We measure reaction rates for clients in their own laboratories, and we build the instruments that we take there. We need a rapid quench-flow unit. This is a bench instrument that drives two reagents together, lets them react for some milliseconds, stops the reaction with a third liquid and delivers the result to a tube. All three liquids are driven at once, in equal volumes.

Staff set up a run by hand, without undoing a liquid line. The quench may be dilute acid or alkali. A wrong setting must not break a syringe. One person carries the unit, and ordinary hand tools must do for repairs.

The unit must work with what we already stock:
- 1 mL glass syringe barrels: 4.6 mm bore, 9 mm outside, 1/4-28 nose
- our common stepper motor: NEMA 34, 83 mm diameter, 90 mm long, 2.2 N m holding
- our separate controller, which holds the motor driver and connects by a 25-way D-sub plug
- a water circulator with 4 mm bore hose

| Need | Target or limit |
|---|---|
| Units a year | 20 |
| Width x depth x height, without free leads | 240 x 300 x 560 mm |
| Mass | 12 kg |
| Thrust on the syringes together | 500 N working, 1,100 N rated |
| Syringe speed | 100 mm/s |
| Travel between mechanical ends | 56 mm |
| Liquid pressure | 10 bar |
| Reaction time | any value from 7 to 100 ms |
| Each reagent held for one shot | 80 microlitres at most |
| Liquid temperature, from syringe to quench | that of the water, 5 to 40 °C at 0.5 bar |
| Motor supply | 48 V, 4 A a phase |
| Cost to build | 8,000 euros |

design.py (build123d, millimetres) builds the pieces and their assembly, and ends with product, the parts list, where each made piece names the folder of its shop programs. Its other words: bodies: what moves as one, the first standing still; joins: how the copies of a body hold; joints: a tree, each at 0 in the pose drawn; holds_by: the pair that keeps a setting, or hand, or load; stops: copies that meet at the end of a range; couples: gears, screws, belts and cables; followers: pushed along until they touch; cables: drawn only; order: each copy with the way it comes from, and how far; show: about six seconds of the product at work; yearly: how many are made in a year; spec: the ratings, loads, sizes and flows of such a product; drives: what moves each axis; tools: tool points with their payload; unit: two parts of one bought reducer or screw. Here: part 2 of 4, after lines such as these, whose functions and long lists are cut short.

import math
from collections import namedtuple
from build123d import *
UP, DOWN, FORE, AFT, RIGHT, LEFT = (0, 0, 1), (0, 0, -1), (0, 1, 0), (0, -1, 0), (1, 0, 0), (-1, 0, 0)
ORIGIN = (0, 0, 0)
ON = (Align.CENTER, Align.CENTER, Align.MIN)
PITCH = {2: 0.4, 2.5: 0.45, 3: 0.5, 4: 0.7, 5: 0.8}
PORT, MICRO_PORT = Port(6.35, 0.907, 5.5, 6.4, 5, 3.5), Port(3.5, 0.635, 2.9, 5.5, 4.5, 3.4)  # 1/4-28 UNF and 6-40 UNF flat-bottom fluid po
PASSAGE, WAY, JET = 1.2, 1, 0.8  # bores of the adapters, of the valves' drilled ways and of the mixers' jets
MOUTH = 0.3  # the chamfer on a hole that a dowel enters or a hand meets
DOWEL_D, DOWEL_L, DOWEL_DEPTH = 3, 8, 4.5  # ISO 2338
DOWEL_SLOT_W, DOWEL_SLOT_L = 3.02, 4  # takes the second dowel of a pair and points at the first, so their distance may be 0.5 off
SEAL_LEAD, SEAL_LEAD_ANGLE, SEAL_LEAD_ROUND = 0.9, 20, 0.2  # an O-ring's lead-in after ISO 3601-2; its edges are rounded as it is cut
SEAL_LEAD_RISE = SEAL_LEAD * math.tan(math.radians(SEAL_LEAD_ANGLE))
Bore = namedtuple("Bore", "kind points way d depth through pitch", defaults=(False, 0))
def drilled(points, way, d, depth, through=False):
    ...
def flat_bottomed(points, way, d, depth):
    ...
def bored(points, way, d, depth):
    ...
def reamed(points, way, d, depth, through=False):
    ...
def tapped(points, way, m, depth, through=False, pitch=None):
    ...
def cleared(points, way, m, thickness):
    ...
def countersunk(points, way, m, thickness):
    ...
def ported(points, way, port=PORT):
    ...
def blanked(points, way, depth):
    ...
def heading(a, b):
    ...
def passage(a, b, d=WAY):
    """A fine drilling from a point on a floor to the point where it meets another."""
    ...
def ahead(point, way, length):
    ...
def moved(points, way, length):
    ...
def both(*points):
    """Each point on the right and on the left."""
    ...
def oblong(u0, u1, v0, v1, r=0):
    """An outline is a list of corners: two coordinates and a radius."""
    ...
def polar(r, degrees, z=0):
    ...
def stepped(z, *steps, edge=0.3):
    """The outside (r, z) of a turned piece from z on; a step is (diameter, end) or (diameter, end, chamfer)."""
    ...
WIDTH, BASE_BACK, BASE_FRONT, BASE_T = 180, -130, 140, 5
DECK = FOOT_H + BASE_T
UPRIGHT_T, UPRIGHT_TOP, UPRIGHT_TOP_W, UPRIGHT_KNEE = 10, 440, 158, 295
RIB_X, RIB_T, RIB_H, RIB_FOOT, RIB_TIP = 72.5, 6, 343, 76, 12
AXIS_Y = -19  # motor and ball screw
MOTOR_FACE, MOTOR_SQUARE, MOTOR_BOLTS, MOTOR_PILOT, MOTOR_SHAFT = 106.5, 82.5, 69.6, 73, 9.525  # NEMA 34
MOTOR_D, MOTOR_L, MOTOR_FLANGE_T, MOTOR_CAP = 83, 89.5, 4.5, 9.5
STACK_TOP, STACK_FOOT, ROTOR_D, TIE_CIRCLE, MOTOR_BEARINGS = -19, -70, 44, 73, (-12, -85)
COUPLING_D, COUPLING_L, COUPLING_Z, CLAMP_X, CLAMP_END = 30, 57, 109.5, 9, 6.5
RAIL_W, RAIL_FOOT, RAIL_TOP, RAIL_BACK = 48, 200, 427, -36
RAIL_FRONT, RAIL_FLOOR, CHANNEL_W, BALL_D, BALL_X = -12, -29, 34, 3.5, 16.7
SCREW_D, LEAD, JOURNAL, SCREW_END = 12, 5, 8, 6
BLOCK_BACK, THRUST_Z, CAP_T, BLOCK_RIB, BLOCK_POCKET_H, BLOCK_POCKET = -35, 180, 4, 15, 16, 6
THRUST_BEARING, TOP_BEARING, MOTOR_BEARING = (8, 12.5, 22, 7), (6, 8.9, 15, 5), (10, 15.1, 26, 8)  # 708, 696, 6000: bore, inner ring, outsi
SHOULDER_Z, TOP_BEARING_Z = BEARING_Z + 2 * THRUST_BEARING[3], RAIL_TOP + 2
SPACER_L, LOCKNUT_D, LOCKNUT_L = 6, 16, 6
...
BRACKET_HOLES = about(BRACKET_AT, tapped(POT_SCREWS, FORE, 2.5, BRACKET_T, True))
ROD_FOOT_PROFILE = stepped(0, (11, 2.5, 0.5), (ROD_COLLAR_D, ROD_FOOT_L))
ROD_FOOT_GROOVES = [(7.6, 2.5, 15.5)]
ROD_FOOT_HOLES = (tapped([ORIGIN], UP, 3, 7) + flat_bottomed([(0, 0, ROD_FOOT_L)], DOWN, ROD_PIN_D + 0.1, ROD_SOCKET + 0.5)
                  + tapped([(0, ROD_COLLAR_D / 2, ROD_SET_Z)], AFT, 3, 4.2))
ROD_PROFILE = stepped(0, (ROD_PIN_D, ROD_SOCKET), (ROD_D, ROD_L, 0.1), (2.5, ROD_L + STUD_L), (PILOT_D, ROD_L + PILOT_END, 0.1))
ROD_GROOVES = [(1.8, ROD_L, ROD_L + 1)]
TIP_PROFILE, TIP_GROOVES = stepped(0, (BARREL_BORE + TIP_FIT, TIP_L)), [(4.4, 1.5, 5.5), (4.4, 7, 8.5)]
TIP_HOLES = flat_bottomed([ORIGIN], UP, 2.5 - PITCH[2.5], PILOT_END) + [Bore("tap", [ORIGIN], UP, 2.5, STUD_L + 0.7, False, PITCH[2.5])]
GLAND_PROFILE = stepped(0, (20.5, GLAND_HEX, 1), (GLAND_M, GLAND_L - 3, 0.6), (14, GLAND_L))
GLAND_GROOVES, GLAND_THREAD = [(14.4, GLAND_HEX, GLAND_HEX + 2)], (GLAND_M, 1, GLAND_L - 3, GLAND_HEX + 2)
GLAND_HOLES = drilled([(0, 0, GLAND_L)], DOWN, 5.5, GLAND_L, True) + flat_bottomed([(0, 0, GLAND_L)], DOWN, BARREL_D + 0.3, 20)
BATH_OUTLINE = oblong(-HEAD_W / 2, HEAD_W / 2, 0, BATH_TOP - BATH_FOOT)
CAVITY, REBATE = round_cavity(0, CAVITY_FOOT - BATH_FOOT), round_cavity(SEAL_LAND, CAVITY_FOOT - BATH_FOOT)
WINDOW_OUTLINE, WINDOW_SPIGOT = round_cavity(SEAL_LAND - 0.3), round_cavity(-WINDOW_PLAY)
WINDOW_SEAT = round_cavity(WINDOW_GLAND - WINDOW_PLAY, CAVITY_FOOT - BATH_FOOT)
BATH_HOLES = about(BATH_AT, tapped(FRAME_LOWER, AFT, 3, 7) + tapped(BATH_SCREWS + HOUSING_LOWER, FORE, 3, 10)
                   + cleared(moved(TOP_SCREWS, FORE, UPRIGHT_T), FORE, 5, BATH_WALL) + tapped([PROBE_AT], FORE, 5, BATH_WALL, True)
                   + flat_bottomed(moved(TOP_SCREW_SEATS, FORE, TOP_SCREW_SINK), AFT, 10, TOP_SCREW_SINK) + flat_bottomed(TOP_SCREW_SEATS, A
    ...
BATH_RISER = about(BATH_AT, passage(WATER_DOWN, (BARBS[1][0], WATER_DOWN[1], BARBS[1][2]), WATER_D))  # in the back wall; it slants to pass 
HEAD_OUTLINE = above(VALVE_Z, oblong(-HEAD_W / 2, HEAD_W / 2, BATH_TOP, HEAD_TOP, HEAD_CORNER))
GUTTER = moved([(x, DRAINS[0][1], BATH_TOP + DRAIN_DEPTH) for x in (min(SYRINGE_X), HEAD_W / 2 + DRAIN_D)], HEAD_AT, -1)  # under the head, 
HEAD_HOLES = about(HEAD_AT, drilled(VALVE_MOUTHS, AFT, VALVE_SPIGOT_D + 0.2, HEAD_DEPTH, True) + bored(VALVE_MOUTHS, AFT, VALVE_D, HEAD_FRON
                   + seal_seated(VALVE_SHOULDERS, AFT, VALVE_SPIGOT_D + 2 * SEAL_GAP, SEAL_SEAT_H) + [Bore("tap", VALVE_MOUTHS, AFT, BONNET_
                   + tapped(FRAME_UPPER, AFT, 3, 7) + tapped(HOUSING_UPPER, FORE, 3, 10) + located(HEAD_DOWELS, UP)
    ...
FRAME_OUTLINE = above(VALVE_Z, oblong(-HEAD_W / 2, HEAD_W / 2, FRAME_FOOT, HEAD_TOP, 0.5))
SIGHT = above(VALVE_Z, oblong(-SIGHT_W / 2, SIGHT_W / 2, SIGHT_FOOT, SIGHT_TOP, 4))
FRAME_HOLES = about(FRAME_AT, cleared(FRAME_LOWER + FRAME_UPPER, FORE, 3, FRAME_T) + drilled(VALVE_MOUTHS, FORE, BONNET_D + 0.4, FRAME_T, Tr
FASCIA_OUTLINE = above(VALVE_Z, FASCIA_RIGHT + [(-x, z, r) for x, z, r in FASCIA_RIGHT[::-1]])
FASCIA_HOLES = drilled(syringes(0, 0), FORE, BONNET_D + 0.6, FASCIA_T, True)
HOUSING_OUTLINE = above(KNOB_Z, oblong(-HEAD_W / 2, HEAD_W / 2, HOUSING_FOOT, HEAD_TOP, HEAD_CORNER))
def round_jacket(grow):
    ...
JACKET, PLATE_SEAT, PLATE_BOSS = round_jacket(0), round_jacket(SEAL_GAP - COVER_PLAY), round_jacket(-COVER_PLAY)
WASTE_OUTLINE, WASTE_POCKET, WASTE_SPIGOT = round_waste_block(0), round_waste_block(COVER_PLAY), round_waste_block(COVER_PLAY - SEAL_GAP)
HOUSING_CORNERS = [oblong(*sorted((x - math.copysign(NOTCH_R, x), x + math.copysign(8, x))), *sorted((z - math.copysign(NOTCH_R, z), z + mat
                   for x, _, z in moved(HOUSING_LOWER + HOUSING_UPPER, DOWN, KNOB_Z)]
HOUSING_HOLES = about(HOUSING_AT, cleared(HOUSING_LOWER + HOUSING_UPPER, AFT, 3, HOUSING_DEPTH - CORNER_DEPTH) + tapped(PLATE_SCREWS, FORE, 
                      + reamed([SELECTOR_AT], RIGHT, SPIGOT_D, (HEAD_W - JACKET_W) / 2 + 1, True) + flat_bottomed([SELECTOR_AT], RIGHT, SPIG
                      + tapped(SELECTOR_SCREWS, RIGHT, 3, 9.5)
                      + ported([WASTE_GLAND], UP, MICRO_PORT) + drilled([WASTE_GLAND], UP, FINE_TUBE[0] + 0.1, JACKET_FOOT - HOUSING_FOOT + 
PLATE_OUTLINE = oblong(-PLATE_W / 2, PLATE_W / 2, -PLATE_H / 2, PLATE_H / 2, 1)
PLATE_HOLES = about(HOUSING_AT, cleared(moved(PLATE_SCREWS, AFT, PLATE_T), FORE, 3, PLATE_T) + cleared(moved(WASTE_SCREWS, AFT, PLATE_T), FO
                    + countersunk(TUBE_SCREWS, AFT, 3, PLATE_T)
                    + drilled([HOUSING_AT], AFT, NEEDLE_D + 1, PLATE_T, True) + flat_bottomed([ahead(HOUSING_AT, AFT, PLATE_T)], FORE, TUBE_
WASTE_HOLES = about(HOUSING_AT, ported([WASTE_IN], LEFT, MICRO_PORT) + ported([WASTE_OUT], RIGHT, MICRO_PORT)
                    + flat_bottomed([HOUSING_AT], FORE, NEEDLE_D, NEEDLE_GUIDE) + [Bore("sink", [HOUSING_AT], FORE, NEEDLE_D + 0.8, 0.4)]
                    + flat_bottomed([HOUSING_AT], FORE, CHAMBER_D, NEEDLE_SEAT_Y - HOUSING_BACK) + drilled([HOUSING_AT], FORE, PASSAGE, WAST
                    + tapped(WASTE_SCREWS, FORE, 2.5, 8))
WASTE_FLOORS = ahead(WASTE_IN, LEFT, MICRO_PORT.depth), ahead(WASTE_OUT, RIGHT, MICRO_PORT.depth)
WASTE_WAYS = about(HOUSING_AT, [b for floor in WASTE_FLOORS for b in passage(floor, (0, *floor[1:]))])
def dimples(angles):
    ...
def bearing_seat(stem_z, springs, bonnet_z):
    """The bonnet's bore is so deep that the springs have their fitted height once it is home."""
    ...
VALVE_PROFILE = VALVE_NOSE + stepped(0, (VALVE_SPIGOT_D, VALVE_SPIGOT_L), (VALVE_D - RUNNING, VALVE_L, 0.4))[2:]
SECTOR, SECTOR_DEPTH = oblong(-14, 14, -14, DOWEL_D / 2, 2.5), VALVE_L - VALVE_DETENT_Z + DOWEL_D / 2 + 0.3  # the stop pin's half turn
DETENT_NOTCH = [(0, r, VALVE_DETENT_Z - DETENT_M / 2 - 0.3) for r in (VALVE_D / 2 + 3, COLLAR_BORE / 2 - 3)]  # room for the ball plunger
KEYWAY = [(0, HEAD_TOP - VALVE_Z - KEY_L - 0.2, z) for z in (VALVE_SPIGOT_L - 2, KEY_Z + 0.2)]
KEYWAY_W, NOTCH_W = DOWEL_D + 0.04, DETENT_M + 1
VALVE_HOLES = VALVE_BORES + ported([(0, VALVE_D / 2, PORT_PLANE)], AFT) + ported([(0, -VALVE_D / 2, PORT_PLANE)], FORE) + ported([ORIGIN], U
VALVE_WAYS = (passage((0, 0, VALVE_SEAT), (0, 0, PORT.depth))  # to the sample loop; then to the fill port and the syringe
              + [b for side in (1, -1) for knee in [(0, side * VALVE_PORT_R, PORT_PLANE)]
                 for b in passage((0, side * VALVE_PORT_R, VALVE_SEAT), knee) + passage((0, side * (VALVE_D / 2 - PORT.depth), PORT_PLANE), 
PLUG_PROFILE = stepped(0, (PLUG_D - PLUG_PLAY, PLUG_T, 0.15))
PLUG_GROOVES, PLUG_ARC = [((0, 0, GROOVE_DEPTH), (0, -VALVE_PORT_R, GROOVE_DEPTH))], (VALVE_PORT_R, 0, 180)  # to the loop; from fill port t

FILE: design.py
VALVE_STEM_PROFILE = stepped(-TONGUE_H, (PLUG_D - 0.5, 0), (COLLAR_D, COLLAR_L, 0.2), (STEM_D - RUNNING, VALVE_STEM_L))
VALVE_STEM_HOLES = (reamed([(-COLLAR_D / 2, 0, COLLAR_L / 2)], RIGHT, DOWEL_D, COLLAR_D / 2 + DOWEL_L - PIN_REACH)
                    + dimples([90 - turn for turn in VALVE_PLACES.values()]))
BONNET_PROFILE = stepped(0, (VALVE_D - 0.5, 1), (BONNET_D, BONNET_L, 0.75))
BONNET_GROOVES, BONNET_THREAD = [(VALVE_D - 0.5, BONNET_GRIP + 0.3, BONNET_GRIP + 1.8)], (BONNET_D, BONNET_PITCH, 1, BONNET_GRIP + 0.3)
BONNET_PIN_HOLES = drilled([(0, side * 7.5, BONNET_L) for side in (1, -1)], DOWN, 2.5, 3)  # for a pin spanner, behind the lever
BONNET_HOLES = reamed([ORIGIN], UP, STEM_D, BONNET_L, True) + bearing_seat(VALVE_STEM_Z, VALVE_SPRINGS, VALVE_L) + BONNET_PIN_HOLES


def lever_outline(ends):
    (low, high), x = ends, LEVER_W / 2
    return [(-x, low + 1.2, 1), (0, low - 0.6, 11), (x, low + 1.2, 1), (x, high - 1.2, 1), (0, high + 0.6, 11), (-x, high - 1.2, 1)]


def lever_holes(ends):
    return (flat_bottomed([ORIGIN], UP, STEM_D, LEVER_SOCKET) + [Bore("sink", [ORIGIN], UP, STEM_D + 0.6, 0.3)]
            + tapped([(0, ends[0], LEVER_SET_Z)], FORE, 3, -ends[0] - 1.5)
            + flat_bottomed([(0, ends[1] - 4, LEVER_H)], DOWN, 3, 0.5))  # the pointer's dot


LEVER_OUTLINE, LEVER_HOLES, HANDLE_OUTLINE, LEVER_EDGE = lever_outline(LEVER_ENDS), lever_holes(LEVER_ENDS), lever_outline(HANDLE_ENDS), 0.6
HANDLE_HOLES = lever_holes(HANDLE_ENDS) + flat_bottomed([(-LEVER_W / 2, y, LEVER_H / 2) for y in (HANDLE_ENDS[0] + 4, HANDLE_ENDS[1] - 4)], RIGHT, 3, 0.5)


def line_ends(name, z):
    """Where a delay line starts and ends, under the selector's seat."""
    start = LINE_START + SELECTOR_PLACES[name]
    return polar(LINE_R, start, z), polar(LINE_R, start + INDEX / 2, z)


def from_seat(knee, d=WAY):
    return passage((*knee[:2], SELECTOR_SEAT), knee, d)


def rising(floor, knee, d=WAY, riser=WAY):
    """A way from a port's floor that turns at a knee and rises to the seat."""
    return passage(floor, knee, d) + from_seat(knee, riser)


SELECTOR_PROFILE = stepped(-SPIGOT_L, (SPIGOT_D - RUNNING, 0, 0.6), (SELECTOR_D, SELECTOR_L, 0.6))
SELECTOR_MOUTH_D = 15  # room for the shank of the grooves' cutter
SELECTOR_BORE = bored([(0, 0, SELECTOR_STEM_Z)], DOWN, COLLAR_BORE, PLUG_T) + bored([(0, 0, SELECTOR_L)], DOWN, SELECTOR_MOUTH_D, SELECTOR_L - SELECTOR_STEM_Z)
SELECTOR_PORTS = (ported(list(FEEDS.values()), UP, MICRO_PORT) + cleared(moved(SELECTOR_BOLTS, UP, SELECTOR_L), DOWN, 3, SELECTOR_L)
                  + [b for a in LOOP_ANGLES for b in ported([polar(SELECTOR_D / 2, a, z) for z in DECKS], polar(-1, a))]
                  + ported([polar(SELECTOR_D / 2, EXIT_ANGLE, DECKS[1])], polar(-1, EXIT_ANGLE))
                  + [b for r, z in zip(BLANK_FLOORS, DECKS) for b in blanked([polar(SELECTOR_D / 2, BLANK_ANGLE, z)], polar(-1, BLANK_ANGLE), SELECTOR_D / 2 - r)]
                  + flat_bottomed([polar(BLANK_FLOORS[1], BLANK_ANGLE, DECKS[1])], polar(-1, BLANK_ANGLE), TURN_D, TURN_L))
FEED_FLOORS, PORT_FLOOR_R = {name: ahead(at, UP, MICRO_PORT.depth) for name, at in FEEDS.items()}, SELECTOR_D / 2 - PORT.depth
KNEE_Z, MIDWAY_Z = DECKS[1] - 1, 9  # the upper ways dip to pass under the quench groove; the long ways are drilled from both ends
TURN_FLOORS = [ahead(polar(BLANK_FLOORS[1] - TURN_L, BLANK_ANGLE, DECKS[1]), polar(1, BLANK_ANGLE + 90), side * TURN_PITCH / 2) for side in (-1, 1)]
FIRST_MIXER = (passage(polar(BLANK_FLOORS[0], FEED_ANGLES["A"], DECKS[0]), polar(JET_R, FEED_ANGLES["B"], DECKS[0]), JET) + from_seat((0, 0, DECKS[0] + 0.2))
               + [b for name in "AB" for b in passage(FEED_FLOORS[name], polar(JET_R, FEED_ANGLES[name], DECKS[0] + 0.2))])
SELECTOR_WAYS = (FIRST_MIXER + rising(FEED_FLOORS["waste"], line_ends("load", MIDWAY_Z)[0]) + rising(FEED_FLOORS["quench"], polar(QUENCH_R, QUENCH_ENDS[0], MIDWAY_Z), riser=JET)
                 + rising(polar(PORT_FLOOR_R, EXIT_ANGLE, DECKS[1]), polar(QUENCH_R, QUENCH_ENDS[1], KNEE_Z), riser=JET)
                 + [b for floor, knee in zip(TURN_FLOORS, line_ends("drilled line", KNEE_Z)) for b in rising(floor, knee)]
                 + [b for name, a in zip(("long loop", "short loop"), LOOP_ANGLES)
                    for b in rising(polar(PORT_FLOOR_R, a, DECKS[0]), line_ends(name, DECKS[0] + 0.5)[0], JET) + rising(polar(PORT_FLOOR_R, a, DECKS[1]), line_ends(name, KNEE_Z)[1], JET)])
SELECTOR_WALL = (SELECTOR_D - COLLAR_BORE) / 2 + 0.5
SELECTOR_DETENT_HOLES = ([b for a in SELECTOR_DETENTS for b in tapped([polar(SELECTOR_D / 2, a, SELECTOR_DETENT_Z)], polar(-1, a), DETENT_M, SELECTOR_WALL, True)]
                         + drilled([polar(SELECTOR_D / 2, WEEP_ANGLE, SELECTOR_STEM_Z)], polar(-1, WEEP_ANGLE), 2, SELECTOR_WALL, True))  # and the drain
SELECTOR_HOLES = SELECTOR_BORE + SELECTOR_PORTS + SELECTOR_DETENT_HOLES
SEAT_GROOVE, QUENCH_ARC = line_ends("groove", SELECTOR_SEAT - GROOVE_DEPTH), (QUENCH_R, *QUENCH_ENDS[::-1])
ROTOR_PROFILE = stepped(0, (COLLAR_BORE - PLUG_PLAY, PLUG_T, 0.15))
ROTOR_GROOVES = [((0, 0, GROOVE_DEPTH), polar(LINE_R, LINE_START, GROOVE_DEPTH)), [polar(r, LINE_START + INDEX / 2, GROOVE_DEPTH) for r in (LINE_R, QUENCH_R)]]
SELECTOR_STEM_PROFILE = stepped(-TONGUE_H, (COLLAR_D - 1, 0), (COLLAR_D, COLLAR_L, 0.2), (STEM_D - RUNNING, SELECTOR_STEM_L))
SELECTOR_STEM_HOLES = dimples([SELECTOR_DETENTS[0] - turn for turn in SELECTOR_PLACES.values()])
NECK_PROFILE, SCALLOP_D = stepped(0, (SELECTOR_FLANGE_D, SELECTOR_FLANGE_T), (NECK_D, NECK_L, 0.6)), 6
NECK_FLUTES, FLUTE_D = [polar(NECK_D / 2 + 0.5, 45 * k, SELECTOR_FLANGE_T) for k in range(8) if k % 4], 4  # between the scallops for the screws
NECK_HOLES = reamed([ORIGIN], UP, STEM_D, NECK_L, True) + bearing_seat(SELECTOR_STEM_Z, SELECTOR_SPRINGS, SELECTOR_L) + cleared(SELECTOR_BOLTS, UP, 3, SELECTOR_FLANGE_T)
TUBE_PROFILE, TUBE_MOUTH = stepped(-TUBE_PILOT, (TUBE_D - RUNNING, TUBE_L)), [(0, 0, -TUBE_PILOT)]
TUBE_STOP = HOUSING_BACK - PLATE_T + TUBE_PILOT - NEEDLE_Y + NEEDLE_STOP + 1  # one turn open
TUBE_BOLT_HOLES = tapped(TUBE_BOLTS, UP, 3, 9.5)
TUBE_HOLES = (drilled(TUBE_MOUTH, UP, 8.5, TUBE_CLEAR) + flat_bottomed(TUBE_MOUTH, UP, 7, TUBE_STOP) + reamed([(0, 0, TUBE_L)], DOWN, STEM_D, 7.5, True)
              + [Bore("tap", moved(TUBE_MOUTH, UP, TUBE_CLEAR), UP, 8, TUBE_STOP - TUBE_CLEAR - 1.6, False, 1)] + TUBE_BOLT_HOLES)
NEEDLE_CONE = [(0.3, 0), (0.8, 1.5)]
NEEDLE_PROFILE = NEEDLE_CONE + stepped(1.5, (1.6, 3.4), (CHAMBER_D - 0.1, 4.7, 0.1), (NEEDLE_D - 0.1, 17, 0.2), (8, NEEDLE_THREAD[1]),
                                       (6.8, NEEDLE_STOP, 0.1), (STEM_D - RUNNING, NEEDLE_L))[2:]
NEEDLE_GROOVES = [(3.4, NEEDLE_SEAL_Z - 0.7, NEEDLE_SEAL_Z + 0.7), (6.6, NEEDLE_THREAD[0] - 2, NEEDLE_THREAD[0])]  # O-ring 3.2 x 1; thread relief
SPINDLE_THREAD = (8, 1, NEEDLE_THREAD[1], NEEDLE_THREAD[0])
KNOB_PROFILE = stepped(0, (KNOB_D, KNOB_L, 0.8))
KNOB_HOLES = (flat_bottomed([ORIGIN], UP, STEM_D, KNOB_Y - NEEDLE_Y + NEEDLE_L) + [Bore("sink", [ORIGIN], UP, STEM_D + 0.6, 0.3)]
              + tapped([(0, KNOB_D / 2, KNOB_SET_Z)], AFT, 4, KNOB_D / 2 - 0.5) + flat_bottomed([(0, 0, KNOB_L)], DOWN, 4, 0.3))  # and the spot on its face


# ---------------------------------------------------------------- runs of the tubes and hoses
def on_selector(r, angle, z):
    return tuple(SELECTOR.from_local_coords(polar(r, angle, z)))


def feed_run(name, straight=16):
    """A tube's last straight, into a port of the selector's spigot."""
    floor = tuple(SELECTOR.from_local_coords(FEED_FLOORS[name]))
    return [ahead(floor, RIGHT, straight), floor]


VALVE_FLOORS, LANE_Y = moved(VALVE_OUTLETS, FORE, PORT.depth), -3
SAMPLE_RUNS = [[VALVE_FLOORS[0], (SYRINGE_X[0], LANE_Y, VALVE_Z), (8, LANE_Y, 468), *feed_run("A")],
               [VALVE_FLOORS[2], (SYRINGE_X[2], -8, VALVE_Z), *feed_run("B")]]
QUENCH_RUN = [VALVE_FLOORS[1], (SYRINGE_X[1], LANE_Y, VALVE_Z), (-16, LANE_Y, 456.5), (-33, -2, 456.5), *feed_run("quench")]
OVERFLOW_RUN = [WASTE_FLOORS[0], (42, WASTE_IN_Y, KNOB_Z), (42, 4, 474), (-25, 4, 474), *feed_run("waste")]  # long enough to be tightened with the rear plate held off
# The waste tube slides through its gland until that is tightened
WASTE_RUN = [WASTE_FLOORS[1], (*WASTE_GLAND[:2], KNOB_Z), (*WASTE_GLAND[:2], 427), (-72, WASTE_OUT_Y, 427), (-86, WASTE_OUT_Y, 420)]
EXIT_RUN = [on_selector(PORT_FLOOR_R, EXIT_ANGLE, DECKS[1]), on_selector(31, EXIT_ANGLE, DECKS[1]), (-95, -6, 430), (-107, -6, 419)]
FILL_Z = VALVE_Z + VALVE_D / 2 + FILL_PORT_H
FILL_A_RUN = [(25, SYRINGE_Y, FILL_Z - 8), (25, SYRINGE_Y, FILL_Z), (28, 22, 499), (37, 8, 501), (41, 4, 500)]
FILL_B_RUN = [(-25, SYRINGE_Y, FILL_Z - 8), (-25, SYRINGE_Y, FILL_Z), (-26, 26, 501), (-38, 19, 506), (-53, 11, 502), (-62, 6, 497), (-66, 4, 494)]


def loop_run(angle, *between):
    ends = [[on_selector(SELECTOR_D / 2 + out, angle, z) for out in (-PORT.depth, FITTING_H + 1)] for z in DECKS]
    return [*ends[0], *between, *ends[1][::-1]]


LONG_LOOP_RUN = loop_run(LOOP_ANGLES[0], (-72, 29, 440), (-68, 48, 433), (-58, 58, 417), (-63, 58, 404), (-73, 45, 413), (-80, 27, 433))
SHORT_LOOP_RUN = loop_run(LOOP_ANGLES[1], (-70, -30, 432), (-76, -32, 418), (-87, -32, 416), (-91, -31, 426), (-84, -28, 439))
HOSE_STEP, COUPLER_D = 7, 15  # from turn to turn of a coil; the outlet's coupler
INLET_RUN = [ahead(BARBS[0], AFT, BARB_HEX), ahead(BARBS[0], AFT, 20), (49, -20, 389), (48, -28, 372), (46, -35, 355), (50, -37, 342), (57, -39, 322), (48, -41, 301),
             (33, -42, 285), (23, -42, 282), (11, -42, 294), (0, -42, 309), (-6, -43, 329), (4, -44, 350), (24, -45, 358), (40, -46, 353), (50, -46, 342), (53, -47, 324),
             (43, -48, 305), (24, -49, 297), (9, -49, 300), (0, -49, 309), (-3, -50, 329), (7, -51, 347), (25, -52, 354), (40, -53, 351), (50, -53, 342), (49, -54, 324),
             (38, -55, 309), (22, -56, 302), (9, -56, 303), (0, -56, 309), (-5, -57, 329), (4, -58, 349), (24, -59, 357), (40, -60, 352), (50, -60, 342), (62, -60, 325)]
OUTLET_RUN = [ahead(BARBS[1], AFT, BARB_HEX), ahead(BARBS[1], AFT, 20), (-50, -20, 389), (-50, -25, 372), (-52, -27, 348), (-58, -29, 332), (-69, -30, 328), (-78, -31, 342),
              (-79, -33, 361), (-70, -35, 372), (-56, -37, 371), (-43, -39, 346), (-38, -39, 324), (-42, -39, 311), (-55, -38, 314), (-68, -37, 328), (-69, -41, 346),
              (-67, -44, 362), (-59, -50, 367), (-53, -60, 361)]
HOSE_TIES = [((50, -53, 342), (0.45, 0, -0.9), 3, 0.3), ((0, -49, 309), (-0.55, 0, 0.83), 3, 0.3),
             ((-68.5, -33.5, 328), (-0.7, 0, 0.7), 2, 0.5)]  # middle, way of the hose, strands, squeeze
DSUB_L, DSUB_W, DSUB_JACKS, HOOD_T, HOOD_L, HOOD_EXIT_X = 53, 12.5, 47.04, 15, 41, -7.5  # DB-25
HOOD_BLEND, HOOD_SEAM = 2.5, 0.4
DSUB = Plane((16.5, -217, 25.8), x_dir=(0.6, 0.235, -0.76), z_dir=(0.71, -0.61, 0.372))
COIL_AT, COIL_TILT, COIL_SIZE, WIRE_TIES = (-79, -42, 449), -43, (35, 18), (35, 150)
PROBE_PLUG = Plane((-80, -50, 437), x_dir=FORE, z_dir=(0.9, 0, 0.42))


# ---------------------------------------------------------------- features
def arcs_and_lines(corners):
    """An outline as (start, end) lines and (start, middle, end) arcs."""
    points, bends = [Vector(u, v) for u, v, _ in corners], []
    for k, (p, corner) in enumerate(zip(points, corners)):
        a, b = (points[k - 1] - p).normalized(), (points[(k + 1) % len(points)] - p).normalized()
        r, half = corner[2], math.radians(a.get_angle(b)) / 2
        bends.append((p + a * (r / math.tan(half)), p + (a + b).normalized() * (r / math.sin(half) - r), p + b * (r / math.tan(half))))
    runs = [run for k, bend in enumerate(bends) for run in ((bends[k - 1][2], bend[0]), bend)]
    return [run for run in runs if (run[0] - run[-1]).length > 1e-6]


def pad(corners, plane, amount, mode=Mode.ADD, taper=0):
    with BuildSketch(plane) as sketch:
        with BuildLine():
            for run in arcs_and_lines(corners):
                Line(*run) if len(run) == 2 else ThreePointArc(*run)
        make_face()
    extrude(sketch.sketch, amount=amount, dir=plane.z_dir, taper=taper, mode=mode)


def pad_y(corners, y0, y1, mode=Mode.ADD):
    pad(corners, Plane.XZ.offset(-y1), y1 - y0, mode)


def pad_z(corners, z0, z1, mode=Mode.ADD):
    pad(corners, Plane.XY.offset(z0), z1 - z0, mode)


def groove(a, b, width, depth):
    """A round-ended groove in the plane of z, whose floor runs from a to b and lies depth under its face; a negative depth opens downward."""
    with BuildSketch(Plane.XY.offset(a[2])) as sketch:
        SlotArc(Edge.make_line(a[:2], b[:2]), width)
    extrude(sketch.sketch, amount=depth, dir=UP, mode=Mode.SUBTRACT)


def arc_groove(r, start, end, floor, depth):
    with BuildSketch(Plane.XY.offset(floor)) as sketch:
        SlotArc(Edge.make_circle(r, start_angle=start, end_angle=end), GROOVE_W)
    extrude(sketch.sketch, amount=depth, dir=UP, mode=Mode.SUBTRACT)


def hexagon(flats):
    return [polar(flats / math.sqrt(3), 60 * k) for k in range(6)]


def disc(d, z0, z1, mode=Mode.ADD):
    with Locations((0, 0, z0)):
        Cylinder(d / 2, z1 - z0, align=ON, mode=mode)


def spun(points, mode=Mode.ADD):
    with BuildSketch(Plane.XZ) as section:
        Polygon(*points, align=None)
    revolve(section.sketch, Axis.Z, mode=mode)


def ring(bore, d, z0, z1, mode=Mode.ADD):
    spun([(bore / 2, z0), (d / 2, z0), (d / 2, z1), (bore / 2, z1)], mode)


def turned(profile, grooves=(), bore=0):
    spun([(bore / 2, profile[0][1]), *profile, (bore / 2, profile[-1][1])])
    for d, z0, z1 in grooves:
        ring(d, 2 * max(r for r, _ in profile) + 2, z0, z1, Mode.SUBTRACT)


def dowel_slot(b):
    with BuildSketch(Plane(b.points[0], x_dir=RIGHT, z_dir=b.way)) as slot:
        SlotOverall(DOWEL_SLOT_L, b.d)
    with BuildSketch(Plane(b.points[0], x_dir=RIGHT, z_dir=b.way)) as mouth:
        SlotOverall(DOWEL_SLOT_L + 2 * MOUTH, b.d + 2 * MOUTH)
    extrude(slot.sketch, amount=b.depth, mode=Mode.SUBTRACT)
    extrude(mouth.sketch, amount=2 * MOUTH, taper=45, mode=Mode.SUBTRACT)


def holes(bores):
    for b in bores:
        if b.kind == "slot":
            dowel_slot(b)
            continue
        with Locations(*[Plane(p, z_dir=b.way).location for p in b.points]):
            if b.kind == "lead":
                Cone(b.d / 2 + SEAL_LEAD_RISE, b.d / 2, b.depth, align=ON, mode=Mode.SUBTRACT)
                continue
            if b.kind == "sink":
                Cone(b.d / 2, 0, b.d / 2, align=ON, mode=Mode.SUBTRACT) if b.depth >= b.d / 2 else Cone(b.d / 2, b.d / 2 - b.depth - 0.1, b.depth + 0.1, align=ON, mode=Mode.SUBTRACT)
                continue
            Cylinder(b.d / 2, b.depth, align=ON, mode=Mode.SUBTRACT)
            if b.kind == "drill" and not b.through:
                with Locations((0, 0, b.depth)):
                    Cone(b.d / 2, 0, 0.3 * b.d, align=ON, mode=Mode.SUBTRACT)  # the drill's point


def plain_turned(profile, bores=(), grooves=(), bore=0):
    with BuildPart() as piece:
        turned(profile, grooves, bore)
        holes(bores)
    return piece.part


def plain_ring(bore, d, height):
    with BuildPart() as piece:
        ring(bore, d, 0, height)
    return piece.part


# ---------------------------------------------------------------- the stand
def make_base():
    with BuildPart() as base:
        pad_z(BASE_OUTLINE, -BASE_T, 0)
        holes(BASE_HOLES)
    return base.part


def make_upright():
    with BuildPart() as upright:
        pad_y(UPRIGHT_OUTLINE, 0, UPRIGHT_T)
        pad_y(UPRIGHT_SLOT, 0, UPRIGHT_T, Mode.SUBTRACT)
        holes(UPRIGHT_HOLES)
    return upright.part


def make_rib():
    with BuildPart() as rib:
        pad(RIB_OUTLINE, Plane.YZ.offset(-RIB_T / 2), RIB_T)
        holes(RIB_HOLES)
    return rib.part


def make_motor_post():
    return plain_turned(POST_PROFILE, POST_HOLES)


def make_rod_guard():
    """Folded from clear sheet, with a floor cemented in."""
    with BuildPart() as guard:
        pad_z(GUARD_SECTION, 0, GUARD_TOP - GUARD_FOOT)
        pad_z(GUARD_FLOOR, 0, GUARD_T)
        holes(GUARD_HOLES)
    return guard.part


# ---------------------------------------------------------------- the stepper motor, bought as one unit; its flange face is z = 0
def tie_holes(z0, z1, d=3):
    with PolarLocations(TIE_CIRCLE / 2, 4, 45):
        disc(d, z0, z1, Mode.SUBTRACT)


def make_motor_flange():
    with BuildPart() as flange:
        pad_z(oblong(-MOTOR_SQUARE / 2, MOTOR_SQUARE / 2, -MOTOR_SQUARE / 2, MOTOR_SQUARE / 2, 5), -MOTOR_FLANGE_T, 0)
        disc(MOTOR_PILOT, 0, 1.6)
        ring(66, MOTOR_D - 1, -MOTOR_CAP, -MOTOR_FLANGE_T)
        disc(32, MOTOR_BEARINGS[0], -MOTOR_FLANGE_T)
        disc(MOTOR_BEARING[2], MOTOR_BEARINGS[0], MOTOR_BEARINGS[0] + MOTOR_BEARING[3], Mode.SUBTRACT)
        disc(18, MOTOR_BEARINGS[0], -3, Mode.SUBTRACT)
        disc(11, -3, 2, Mode.SUBTRACT)
        tie_holes(-MOTOR_CAP, -3)
        holes(countersunk(moved(POSTS, (0, AXIS_Y, DECK), -1), DOWN, 5, MOTOR_FLANGE_T))  # sold plain, countersunk before fitting
    return flange.part


def make_motor_stator():
    with BuildPart() as stator:
        with BuildSketch(Plane.XY.offset(STACK_FOOT)):  # eight poles with their shoes
            Circle(25)
            with PolarLocations(24, 8, 22.5):
                Rectangle(6, 3, mode=Mode.SUBTRACT)
            with PolarLocations(30, 8):
                Rectangle(12, 8)
            Circle(ROTOR_D / 2 + 0.2, mode=Mode.SUBTRACT)
        extrude(amount=STACK_TOP - STACK_FOOT)
        ring(68, 80, STACK_FOOT, STACK_TOP)
        ring(78, MOTOR_D, MOTOR_CAP - MOTOR_L, -MOTOR_CAP)
        tie_holes(STACK_FOOT, STACK_TOP, 3.2)
    return stator.part


def make_motor_coil():
    with BuildPart() as coil:
        pad(oblong(-7.5, 7.5, STACK_FOOT - 4, STACK_TOP + 4, 4), Plane.YZ.offset(25.5), 6.5)
        pad(oblong(-4, 4, STACK_FOOT, STACK_TOP), Plane.YZ.offset(25.5), 6.5, Mode.SUBTRACT)
    return coil.part


def make_motor_rear_cap():
    with BuildPart() as cap:
        turned(stepped(-MOTOR_L, (MOTOR_D, MOTOR_CAP - MOTOR_L, 0.5)))
        ring(32, 66, 3 - MOTOR_L, MOTOR_CAP - MOTOR_L, Mode.SUBTRACT)
        disc(32, MOTOR_CAP - MOTOR_L, MOTOR_BEARINGS[1] + MOTOR_BEARING[3])
        disc(MOTOR_BEARING[2], MOTOR_BEARINGS[1] - 0.5, STACK_FOOT, Mode.SUBTRACT)
        tie_holes(-MOTOR_L, MOTOR_CAP - MOTOR_L, 3.2)
        tie_holes(-MOTOR_L, 3 - MOTOR_L, 6)
        holes(drilled([(0, -MOTOR_D / 2, 6 - MOTOR_L)], FORE, 5.5, 10, True))  # the leads' way out
    return cap.part


def make_motor_rotor():
    middle = (STACK_TOP + STACK_FOOT) / 2
    with BuildPart() as rotor:
        turned(stepped(MOTOR_BEARINGS[1], (10, MOTOR_BEARINGS[1] + 8), (13, MOTOR_BEARINGS[0]), (10, -3, 0.1), (MOTOR_SHAFT, 30)))
        disc(38, middle - 2, middle + 2)  # the magnet
        for z, turn in ((STACK_FOOT, 0), (middle + 2, 3.6)):  # two halves of fifty teeth, half a tooth apart
            with BuildSketch(Plane.XY.offset(z)):
                Circle(ROTOR_D / 2)
                with PolarLocations(ROTOR_D / 2, 50, turn):
                    Rectangle(2, 1.4, mode=Mode.SUBTRACT)
            extrude(amount=middle - 2 - STACK_FOOT)
    return rotor.part


def helical_cut(section, lead, z, turns):
    """Cuts a groove whose section lies in the XZ plane, turn by turn."""
    turn = Solid.sweep(section.face(), Wire([Edge.make_helix(lead, lead, section.face().center().X)]), is_frenet=True)
    with Locations(*[(0, 0, z + k * lead) for k in range(turns)]):
        add(turn, mode=Mode.SUBTRACT)


def make_coupling():
    with BuildSketch(Plane.XZ) as beam_slot:
        with Locations((10, 0)):
            Rectangle(12, 0.8)
    with BuildPart() as coupling:
        turned(stepped(0, (COUPLING_D, COUPLING_L, 0.8)), bore=SCREW_END)
        disc(MOTOR_SHAFT, 0, 19, Mode.SUBTRACT)
        disc(11, 19, COUPLING_L - 19, Mode.SUBTRACT)
        helical_cut(beam_slot.sketch, 3.2, 20.5, 5)
        for z0, z1, across in ((0, 13, 13), (COUPLING_L - 13, COUPLING_L, COUPLING_L - 13.6)):  # the clamps' slits
            pad_z(oblong(0, 16, -0.4, 0.4), z0, z1, Mode.SUBTRACT)
            pad_z(oblong(0, 16, -0.4, 16), across, across + 0.6, Mode.SUBTRACT)
        holes(COUPLING_HOLES)
    return coupling.part

# ---------------------------------------------------------------- the slide: rail, slider and ball screw are bought as one unit
def make_rail():
    back, length = RAIL_BACK - AXIS_Y, RAIL_TOP - RAIL_FOOT
    with BuildPart() as rail:
        pad_z(oblong(-RAIL_W / 2, RAIL_W / 2, back, RAIL_FRONT - AXIS_Y, 1), 0, length)
        pad_z(oblong(-CHANNEL_W / 2, CHANNEL_W / 2, RAIL_FLOOR - AXIS_Y, 12, 0.5), 0, length, Mode.SUBTRACT)
        pad_z(oblong(-8.5, 8.5, back - 1, back + RAIL_RELIEF), 0, length, Mode.SUBTRACT)  # relief between the seating lands
        with Locations(*both((BALL_X, 0, 0))):
            disc(BALL_D + 0.06, 0, length, Mode.SUBTRACT)  # raceways
        holes(RAIL_BORES)
    return rail.part


SLIDER_SECTION = oblong(0.3 - CHANNEL_W / 2, CHANNEL_W / 2 - 0.3, RAIL_FLOOR - AXIS_Y + 0.5, 12, 1)


def make_slider():
    with BuildPart() as slider:
        pad_z(SLIDER_SECTION, -SLIDER_L / 2, SLIDER_L / 2)
        pad_z(oblong(-TABLE_W / 2, TABLE_W / 2, RAIL_FRONT - AXIS_Y + 0.5, TABLE_Y - AXIS_Y, 0.5), -SLIDER_L / 2, SLIDER_L / 2)
        with Locations(*both((BALL_X, 0, 0))):
            disc(BALL_D, 2 - SLIDER_L / 2, SLIDER_L / 2 - 2)  # the two loaded rows of balls
        disc(SCREW_D + 0.1, -SLIDER_L / 2, SLIDER_L / 2, Mode.SUBTRACT)  # the ball nut
        holes(SLIDER_HOLES)
    return slider.part


def make_slider_wiper():
    with BuildPart() as wiper:
        pad_z(SLIDER_SECTION, 0, WIPER_T)
        disc(SCREW_D + 0.2, 0, WIPER_T, Mode.SUBTRACT)
    return wiper.part


SCREW_THREAD = (JOURNAL, 1, -26.5, -18)


def make_ball_screw():
    """Its shoulder on the thrust bearings is z = 0."""
    top = TOP_BEARING_Z - SHOULDER_Z
    with BuildSketch(Plane.XZ) as track:
        with Locations((SCREW_D / 2 + 0.4, 0)):
            Circle(1.4)
    with BuildPart() as screw:
        turned(stepped(-46, (SCREW_END, SCREW_THREAD[2]), (JOURNAL, 0), (SCREW_D, top - 1), (8.5, top, 0.1), (TOP_BEARING[0], top + 7)),
               [(5.7, top + TOP_BEARING[3], top + TOP_BEARING[3] + 0.8)])  # DIN 471 groove
        helical_cut(track.sketch, LEAD, 9, 40)
    return screw.part


def make_thrust_block():
    with BuildPart() as block:
        pad_z(BLOCK_OUTLINE, 0, THRUST_H)
        for pocket in THRUST_POCKETS:
            pad_y(pocket, BLOCK_BACK - AXIS_Y, BLOCK_BACK - AXIS_Y + BLOCK_POCKET, Mode.SUBTRACT)
        holes(THRUST_HOLES)
    return block.part


def make_bearing_cap():
    with BuildPart() as cap:
        pad_z(BLOCK_OUTLINE, -CAP_T, 0)
        holes(CAP_HOLES)
    return cap.part


def make_top_block():
    with BuildPart() as block:
        pad_z(BLOCK_OUTLINE, 0, TOP_FLANGE_T)
        pad_z(oblong(-TOP_BOSS_W / 2, TOP_BOSS_W / 2, BLOCK_BACK - AXIS_Y, -AXIS_Y), TOP_FLANGE_T, TOP_BLOCK_H)
        holes(TOP_HOLES)
    return block.part


def stop(end):
    with BuildPart() as piece:
        pad_z(STOP_SECTION, 0, STOP_L[end])
        holes(STOP_HOLES[end])
    return piece.part


def make_lower_stop():
    return stop(0)


def make_upper_stop():
    return stop(1)


def make_buffer():
    with BuildPart() as buffer:
        pad_z(BUFFER_OUTLINE, 0, BUFFER_T)
    return buffer.part


def make_bearing_spacer():
    return plain_turned(SPACER_PROFILE, SPACER_HOLES)


def make_locknut():
    with BuildPart() as nut:
        turned(stepped(0, (LOCKNUT_D, LOCKNUT_L, 0.5)), bore=JOURNAL)
        with PolarLocations(LOCKNUT_D / 2, 4, 45):
            Box(3, 3, LOCKNUT_L, align=ON, mode=Mode.SUBTRACT)  # for a hook spanner
    return nut.part


def make_circlip():
    with BuildPart() as clip:
        ring(5.7, 8.2, 0, 0.7)
        pad_z(oblong(-3, 3, -5.2, -2.9, 0.8), 0, 0.7)
        pad_z(oblong(-0.75, 0.75, -6, 0), 0, 0.7, Mode.SUBTRACT)
        holes(drilled(both((1.9, -4, 0)), UP, 1.2, 0.7, True))
    return clip.part


def make_drive_block():
    with BuildPart() as block:
        pad_y(DRIVE_OUTLINE, 0, DRIVE_FRONT - TABLE_Y)
        pad_y(oblong(-DRIVE_W, DRIVE_W, BAR_Z - DRIVE_FOOT, BAR_TOP - DRIVE_FOOT), BAR_BACK - TABLE_Y, DRIVE_FRONT - TABLE_Y, Mode.SUBTRACT)  # ledge under the push bar
        holes(DRIVE_HOLES)
    return block.part


def make_push_bar():
    with BuildPart() as bar:
        pad_z(BAR_OUTLINE, 0, BAR_H)
        holes(BAR_HOLES)
    return bar.part


def make_wear_strip():
    with BuildPart() as strip:
        pad_z(STRIP_OUTLINE, 0, STRIP_T)
        holes(STRIP_HOLES)
    return strip.part


def make_limit_cam():
    with BuildPart() as cam:
        pad_y(CAM_OUTLINE, -CAM_W / 2, CAM_W / 2)
        holes(CAM_HOLES)
    return cam.part


def make_potentiometer_fork():
    with BuildPart() as fork:
        pad(FORK_OUTLINE, Plane.YZ.offset(-FORK_T), FORK_T)
        holes(FORK_HOLES)
    return fork.part


def make_potentiometer_bracket():
    with BuildPart() as bracket:
        pad_y(BRACKET_OUTLINE, 0, BRACKET_T)
        for cut in BRACKET_CUTS:
            pad_y(cut, 0, BRACKET_T, Mode.SUBTRACT)
        holes(BRACKET_HOLES)
    return bracket.part


# ---------------------------------------------------------------- syringes
def make_rod_foot():
    return plain_turned(ROD_FOOT_PROFILE, ROD_FOOT_HOLES, ROD_FOOT_GROOVES)


def make_push_rod():
    return plain_turned(ROD_PROFILE, grooves=ROD_GROOVES)


def make_plunger_tip():
    return plain_turned(TIP_PROFILE, TIP_HOLES, TIP_GROOVES)


def make_gland_nut():
    with BuildPart() as nut:
        turned(GLAND_PROFILE, GLAND_GROOVES)
        pad_z(hexagon(GLAND_AF), 0, GLAND_L, Mode.INTERSECT)
        holes(GLAND_HOLES)
    return nut.part


def nut_profile(port, d, end):
    """Ferrule, thread and head of a fitting; the port's mouth is z = 0."""
    return stepped(-port.depth, (port.core - 0.3, -port.entered, 0.2), (port.d, NUT_GAP, 0.25), (d, end, 0.2))


def make_syringe_nose():
    return plain_turned(nut_profile(PORT, BARREL_D, VALVE_Z - VALVE_D / 2 - BARREL_TOP), bore=PASSAGE)


def make_loop_fitting():
    with BuildPart() as fitting:
        turned(nut_profile(PORT, FITTING_D, FITTING_H), bore=WIDE_TUBE[0])
        with PolarLocations(FITTING_D / 2, 8):
            disc(0.8, 1.5, FITTING_H, Mode.SUBTRACT)  # finger flutes
    return fitting.part


def make_hexagon_fitting(port, flats, height):
    with BuildPart() as fitting:
        turned(nut_profile(port, flats, height))
        pad_z(hexagon(flats), NUT_GAP, height)
        disc(FINE_TUBE[0], -port.depth, height, Mode.SUBTRACT)
    return fitting.part


def make_fill_port(socket):
    with BuildPart() as port:
        turned(nut_profile(PORT, FITTING_D, FILL_PORT_H))
        pad_z(hexagon(NUT_AF), FILL_PORT_H - NUT_HEX, FILL_PORT_H)  # stands above the head, for a spanner
        disc(PASSAGE, -PORT.depth, FILL_PORT_H, Mode.SUBTRACT)
        holes(flat_bottomed([(0, 0, FILL_PORT_H)], DOWN, socket, 8))
    return port.part


def make_luer_hub():
    return plain_turned(stepped(-4, (4.6, 2), (6, 11), (7.5, 12.5)), flat_bottomed([(0, 0, -4)], UP, WIDE_TUBE[0] - TUBE_NIP, 4) + flat_bottomed([(0, 0, 12.5)], DOWN, LUER_D, 8), bore=PASSAGE)


# ---------------------------------------------------------------- bath and head
def make_bath():
    with BuildPart() as bath:
        pad_y(BATH_OUTLINE, 0, HEAD_DEPTH)
        pad_y(REBATE, HEAD_DEPTH - REBATE_DEPTH, HEAD_DEPTH, Mode.SUBTRACT)
        pad_y(WINDOW_SEAT, HEAD_DEPTH - WINDOW_GLAND_DEPTH, HEAD_DEPTH, Mode.SUBTRACT)
        chamfer(bath.faces().filter_by(Axis.Y).sort_by(Axis.Y)[-2].inner_wires()[0].edges(), LEAD_IN)
        pad_y(CAVITY, BATH_WALL, HEAD_DEPTH, Mode.SUBTRACT)
        holes(BATH_HOLES + BATH_RISER)
    return bath.part


def make_window():
    with BuildPart() as window:
        pad_y(WINDOW_SPIGOT, 0, WINDOW_T)
        pad_y(WINDOW_OUTLINE, WINDOW_T - WINDOW_FLANGE, WINDOW_T)
    return window.part


def make_cover_seal(corners, cord):
    """An O-ring laid along an outline."""
    with BuildPart() as seal:
        with BuildLine() as path:
            for run in arcs_and_lines(corners):
                Line(*run) if len(run) == 2 else ThreePointArc(*run)
        loop = Wire(path.line.edges())
        with BuildSketch(Plane(loop @ 0, z_dir=loop % 0)):
            Circle(cord / 2)
        sweep(path=loop)
    return seal.part


def make_front_frame():
    with BuildPart() as frame:
        pad_y(FRAME_OUTLINE, 0, FRAME_T)
        pad_y(SIGHT, 0, FRAME_T, Mode.SUBTRACT)
        holes(FRAME_HOLES)
    return frame.part


def make_fascia():
    with BuildPart() as fascia:
        pad_y(FASCIA_OUTLINE, 0, FASCIA_T)
        holes(FASCIA_HOLES)
    return fascia.part


def make_valve_head():
    with BuildPart() as head:
        pad_y(HEAD_OUTLINE, 0, HEAD_DEPTH)
        groove(*GUTTER, DRAIN_D, -DRAIN_DEPTH)
        holes(HEAD_HOLES)
    return head.part


def make_rear_housing():
    with BuildPart() as housing:
        pad_y(HOUSING_OUTLINE, 0, HOUSING_DEPTH)
        pad_y(PLATE_SEAT, 0, COVER_GLAND, Mode.SUBTRACT)
        chamfer(housing.faces().sort_by(Axis.Y)[0].inner_wires()[0].edges(), LEAD_IN)
        pad_y(round_jacket(JACKET_LAND + SEAL_SEAT_H), HOUSING_DEPTH - SEAL_GAP, HOUSING_DEPTH, Mode.SUBTRACT)
        pad_y(round_jacket(JACKET_LAND), HOUSING_DEPTH - SEAL_GAP, HOUSING_DEPTH)  # the land inside the O-ring's groove
        pad_y(JACKET, 0, HOUSING_DEPTH, Mode.SUBTRACT)
        for corner in HOUSING_CORNERS:
            pad_y(corner, 0, CORNER_DEPTH, Mode.SUBTRACT)
        holes(HOUSING_HOLES)
    return housing.part


PLATE_EDGE = 0.8


def make_rear_plate():
    with BuildPart() as plate:
        pad_y(PLATE_OUTLINE, -PLATE_T, 0)
        chamfer(plate.faces().sort_by(Axis.Y)[0].edges(), PLATE_EDGE)
        pad_y(PLATE_BOSS, 0, PLATE_SPIGOT)
        pad_y(WASTE_POCKET, 0, PLATE_SPIGOT, Mode.SUBTRACT)
        chamfer(plate.faces().sort_by(Axis.Y)[-1].edges(), LEAD_IN)
        holes(PLATE_HOLES)
    return plate.part


def make_waste_block():
    """Seat of the needle valve that lets the sample loops' overflow off while they are loaded, and then keeps them from draining."""
    with BuildPart() as block:
        pad(WASTE_SPIGOT, Plane.XZ.offset(-SEAL_LEAD), SEAL_LEAD, taper=SEAL_LEAD_ANGLE)  # the O-ring's lead-in
        pad_y(WASTE_SPIGOT, SEAL_LEAD, COVER_GLAND)
        pad_y(WASTE_OUTLINE, COVER_GLAND, WASTE_FRONT - HOUSING_BACK)
        holes(WASTE_HOLES + WASTE_WAYS)
    return block.part


# ---------------------------------------------------------------- valves
def make_valve_body():
    with BuildPart() as body:
        turned(VALVE_PROFILE)
        pad_z(SECTOR, VALVE_L - SECTOR_DEPTH, VALVE_L, Mode.SUBTRACT)
        groove(*DETENT_NOTCH, NOTCH_W, VALVE_L)
        (_, floor, start), (_, _, end) = KEYWAY
        pad_y(oblong(-KEYWAY_W / 2, KEYWAY_W / 2, start, end + DOWEL_D / 2, DOWEL_D / 2), floor, VALVE_D, Mode.SUBTRACT)
        holes(VALVE_HOLES + VALVE_WAYS)
    return body.part


def plug(profile, grooves, arcs=()):
    """Its sealing face is z = 0."""
    with BuildPart() as piece:
        turned(profile)
        pad_z(oblong(-8, 8, TONGUE_OFFSET - PLUG_SLOT_W / 2, TONGUE_OFFSET + PLUG_SLOT_W / 2), PLUG_T - PLUG_SLOT_DEPTH, PLUG_T, Mode.SUBTRACT)
        for a, b in grooves:
            groove(a, b, GROOVE_W, -GROOVE_DEPTH)
        for arc in arcs:
            arc_groove(*arc, GROOVE_DEPTH, -GROOVE_DEPTH)
    return piece.part


def make_valve_plug():
    return plug(PLUG_PROFILE, PLUG_GROOVES, [PLUG_ARC])


CHEEKS = [oblong(-10, 10, *sorted((TONGUE_OFFSET + side * TONGUE_W / 2, side * 10)), 2.5) for side in (1, -1)]


def stem(profile, bores):
    end = profile[-1][1]
    with BuildPart() as piece:
        turned(profile)
        for cheek in CHEEKS:
            pad_z(cheek, -TONGUE_H, 0, Mode.SUBTRACT)
        pad_z(oblong(-4, 4, -4, -STEM_FLAT), end - STEM_FLAT_L, end, Mode.SUBTRACT)
        holes(bores)
    return piece.part


def make_valve_stem():
    return stem(VALVE_STEM_PROFILE, VALVE_STEM_HOLES)


def make_valve_bonnet():
    return plain_turned(BONNET_PROFILE, BONNET_HOLES, BONNET_GROOVES)


def lever(outline, bores):
    with BuildPart() as piece:
        pad_z(outline, 0, LEVER_H)
        chamfer(piece.faces().sort_by(Axis.Z)[-1].edges(), LEVER_EDGE)
        holes(bores)
    return piece.part


def make_valve_lever():
    return lever(LEVER_OUTLINE, LEVER_HOLES)


def make_selector_body():
    with BuildPart() as body:
        turned(SELECTOR_PROFILE)
        holes(SELECTOR_HOLES + SELECTOR_WAYS)
        groove(*SEAT_GROOVE, GROOVE_W, GROOVE_DEPTH)
        arc_groove(*QUENCH_ARC, SELECTOR_SEAT - GROOVE_DEPTH, GROOVE_DEPTH)
    return body.part


def make_selector_plug():
    return plug(ROTOR_PROFILE, ROTOR_GROOVES)


def make_selector_stem():
    return stem(SELECTOR_STEM_PROFILE, SELECTOR_STEM_HOLES)


def make_selector_bonnet():
    with BuildPart() as bonnet:
        turned(NECK_PROFILE)
        with Locations(*SELECTOR_BOLTS):
            disc(SCALLOP_D, SELECTOR_FLANGE_T, NECK_L, Mode.SUBTRACT)
        with Locations(*NECK_FLUTES):
            disc(FLUTE_D, 0, NECK_L, Mode.SUBTRACT)
        holes(NECK_HOLES)
    return bonnet.part


def make_selector_handle():
    return lever(HANDLE_OUTLINE, HANDLE_HOLES)


def make_ball_plunger():
    with BuildPart() as body:
        turned(stepped(-DETENT_L, (DETENT_M, 0, 0.4)))
        disc(DETENT_BALL + 0.1, -7.5, 0, Mode.SUBTRACT)
        pad_z(oblong(-3, 3, -0.4, 0.4), -DETENT_L, 1 - DETENT_L, Mode.SUBTRACT)
    return body.part


def make_detent_ball():
    with BuildPart() as ball:
        Sphere(DETENT_BALL / 2)
    return ball.part


def make_knob_tube():
    return plain_turned(TUBE_PROFILE, TUBE_HOLES)


def make_needle():
    with BuildPart() as needle:
        turned(NEEDLE_PROFILE, NEEDLE_GROOVES)
        pad_z(oblong(-4, 4, STEM_FLAT, 4), NEEDLE_L - STEM_FLAT_L, NEEDLE_L, Mode.SUBTRACT)
    return needle.part


def make_rear_knob():
    return plain_turned(KNOB_PROFILE, KNOB_HOLES)

# ---------------------------------------------------------------- tubes and hoses, each from its first point
def make_tube(run, size, bend=None):
    """With a bend radius, straights and bends; else two tangent arcs from point to point, between straight ends."""
    p = [Vector(point) for point in moved(run, run[0], -1)]
    ways = [heading(*p[:2]), *[(heading(a, b) + heading(b, c)).normalized() for a, b, c in zip(p[1:-3], p[2:-2], p[3:-1])], heading(*p[-2:])]
    with BuildPart() as tube:
        with BuildLine() as path:
            if bend:
                FilletPolyline(*p, radius=bend)
            else:
                Line(*p[:2])
                for a, b, s, t in zip(p[1:-2], p[2:-1], ways, ways[1:]):
                    chord, lean = (b - a).dot(b - a), (b - a).dot(s + t)
                    middle = (a + b + (s - t) * (chord / (lean + math.sqrt(lean**2 + 2 * (1 - s.dot(t)) * chord)))) / 2
                    TangentArc(a, middle, tangent=s)
                    TangentArc(b, middle, tangent=-t)
                Line(*p[-2:])
        with BuildSketch(Plane(ORIGIN, z_dir=ways[0])):
            Circle(size[0] / 2)
            Circle(size[1] / 2, mode=Mode.SUBTRACT)
        sweep(path=path.wire())
    return tube.part


BARB_THREAD = (5, PITCH[5], -4.5, 0)


def barbs(z):
    return [(2, z), (2, z + 4), (2.3, z + 4), (2, z + 6.5), (2.3, z + 6.5), (1.8, z + 9.5)]


def make_hose_barb():
    with BuildPart() as barb:
        tail = [(2, BARB_HEX), *[(r, BARB_HEX + 3.5 * k) for k in (1, 2, 3) for r in (2, 2.4)], (1.8, BARB_HEX + 14)]
        turned(stepped(BARB_THREAD[2], (5, BARB_HEX)) + tail)
        pad_z(hexagon(8), 0, BARB_HEX)
        disc(2.5, BARB_THREAD[2], 20, Mode.SUBTRACT)
    return barb.part


def make_inlet_coupler():
    with BuildPart() as coupler:
        turned([(r, -z) for r, z in barbs(0)[::-1]] + stepped(0, (7.5, 6), (9, 18), (10.5, 35, 0.6)))
        pad_z(oblong(-3, 3, -11, 11, 1.5), 19, 22)  # thumb latch
        disc(2.5, -10, 24, Mode.SUBTRACT)
        disc(7.5, 24, 35, Mode.SUBTRACT)
    return coupler.part


def make_outlet_coupler():
    return plain_turned([(r, -z) for r, z in barbs(0)[::-1]] + stepped(0, (COUPLER_D, 12, 1.5), (13, 22, 0.8), (10, 32, 1.2)), bore=2.5)


def make_tie(strands, d, step=HOSE_STEP):
    """A cable tie round strands that lie side by side along x."""
    x, r = ((strands - 1) * step + d) / 2, d / 2
    with BuildPart() as tie:
        pad_z(oblong(-x - 0.9, x + 0.9, -r - 0.9, r + 0.9, r + 0.9), -1.25, 1.25)
        pad_z(oblong(-2.2, 2.2, r, r + 4, 0.8), -2.2, 2.2)
        pad_z(oblong(-x, x, -r, r, r), -3, 3, Mode.SUBTRACT)
    return tie.part


# ---------------------------------------------------------------- electric parts
def make_potentiometer():
    """Its cover lies on z = 0; the lever slides along x."""
    with BuildPart() as pot:
        pad_z(oblong(-POT_BODY_L / 2, POT_BODY_L / 2, -POT_W / 2, POT_W / 2), -POT_H, -1)
        pad_z(oblong(-POT_TRAVEL / 2 - 4, POT_TRAVEL / 2 + 4, 1 - POT_W / 2, POT_W / 2 - 1), -3.6, -1, Mode.SUBTRACT)
        with Locations(*[(POT_PIN_Z, y, -1) for y in POT_PINS]):
            Box(0.4, 0.8, 5.5, align=ON)
        holes(flat_bottomed([(x, 0, -POT_H) for x in (-28, -9, 0, 9, 28)], UP, 1.5, 0.4))  # staking marks
    return pot.part


def make_potentiometer_cover():
    with BuildPart() as cover:
        pad_z(oblong(-POT_L / 2, POT_L / 2, -POT_W / 2, POT_W / 2, 0.5), -1, 0)
        pad_z(oblong(-POT_TRAVEL / 2 - 2.5, POT_TRAVEL / 2 + 2.5, -0.9, 0.9), -1, 0, Mode.SUBTRACT)
        pad_z(oblong(POT_PIN_Z - 0.8, POT_PIN_Z + 0.8, -3, 3), -1, 0, Mode.SUBTRACT)
        holes(drilled(both((POT_HOLES / 2, 0, 0)), DOWN, 2.7, 1, True))
    return cover.part


def make_potentiometer_lever():
    with BuildPart() as wiper:
        pad_z(oblong(-4, 4, -3.4, 3.4), -3.5, -1.1)
        pad_z(oblong(-2, 2, -0.6, 0.6), -1.1, 15)
    return wiper.part


SWITCH_TERMINALS = (-5.08, 0, 5.08)  # common, normally open, normally closed


def make_limit_switch():
    """Subminiature microswitch 12.8 x 6.5 x 5.8, from the middle between its holes."""
    with BuildPart() as case:
        pad_z(oblong(-6.4, 6.4, -1.5, 5, 0.4), 0, SWITCH_T)
        with Locations(*[(x, -3.25, SWITCH_T / 2) for x in SWITCH_TERMINALS]):
            Box(0.5, 3.5, 1.2)
        holes(drilled(both((SWITCH_PITCH / 2, 0, 0)), UP, 2.1, SWITCH_T, True) + flat_bottomed([(SWITCH_PX, 5, SWITCH_T / 2)], AFT, 1.7, 2.2))
    return case.part


def make_switch_plunger():
    with BuildPart() as plunger:
        disc(1.6, -2.1, 0)
        fillet(plunger.edges().group_by(Axis.Z)[-1], 0.5)
    return plunger.part


def make_harness_clip():
    """Nylon P-clip: the harness runs along z, the tab lies on y = 0."""
    with BuildPart() as clip:
        with Locations((0, HARNESS_Y, 0)):
            Cylinder(HARNESS_D / 2 + 0.9, 14)
        pad_z(oblong(0, CLIP_REACH + 4, -1.6, 0), -7, 7)
        with Locations((0, HARNESS_Y, 0)):
            Cylinder(HARNESS_D / 2, 14, mode=Mode.SUBTRACT)
        holes(cleared([(CLIP_REACH, 0, 0)], AFT, 3, 1.6))
    return clip.part


def make_earth_terminal():
    with BuildPart() as terminal:
        disc(8, 0, 0.75)
        pad_z(oblong(0, 6.8, -1.4, 1.4), 0, 0.75)
        disc(4.3, 0, 0.75, Mode.SUBTRACT)
        with BuildSketch(Plane.YZ.offset(6.2)):
            with Locations((0, 1.65)):
                Circle(1.65)
                Circle(0.9, mode=Mode.SUBTRACT)
        extrude(amount=4.8)
    return terminal.part


def make_earth_sleeve():
    with BuildPart() as sleeve:
        with BuildSketch(Plane.YZ.offset(7)):
            with Locations((0, 1.65)):
                Circle(2.15)
                Circle(1.68, mode=Mode.SUBTRACT)
        extrude(amount=10)
        fillet(sleeve.edges().filter_by(GeomType.CIRCLE).group_by(Axis.X)[-1].sort_by(SortBy.RADIUS)[-1], 0.2)
    return sleeve.part


def make_temperature_probe():
    with BuildPart() as probe:
        turned(stepped(-22, (3, BARB_THREAD[2], 0.8), (5, 0), (7.9, 15, 0.1), (5.5, 19)))
        pad_z(hexagon(8), UPRIGHT_T + 0.5, 14.5)
    return probe.part


def make_probe_plug():
    with BuildPart() as plug:
        pad_z(oblong(-5.5, 5.5, -2.3, 2.3, 0.5), 0, 18)
        pad_z(oblong(-1, 1, 2.3, 3.1), 9, 18)  # key
        holes(flat_bottomed([(2.5 * k - 3.75, 0, 18) for k in range(4)], DOWN, 1.4, 6))
    return plug.part


def d_shape(grow):
    return [(-19.7 - grow, 3.6 + grow, 2 + grow), (-18.4 - grow, -3.6 - grow, 2 + grow), (18.4 + grow, -3.6 - grow, 2 + grow), (19.7 + grow, 3.6 + grow, 2 + grow)]


def hood_outline(less=0):
    x, back = DSUB_L / 2 - less, less - HOOD_L
    return [(x, 0, 0), (-x, 0, 0), (-x, -14, 4), (HOOD_EXIT_X - 9.5 + less, back, 3), (HOOD_EXIT_X + 9.5 - less, back, 3), (x, -6, 4)]
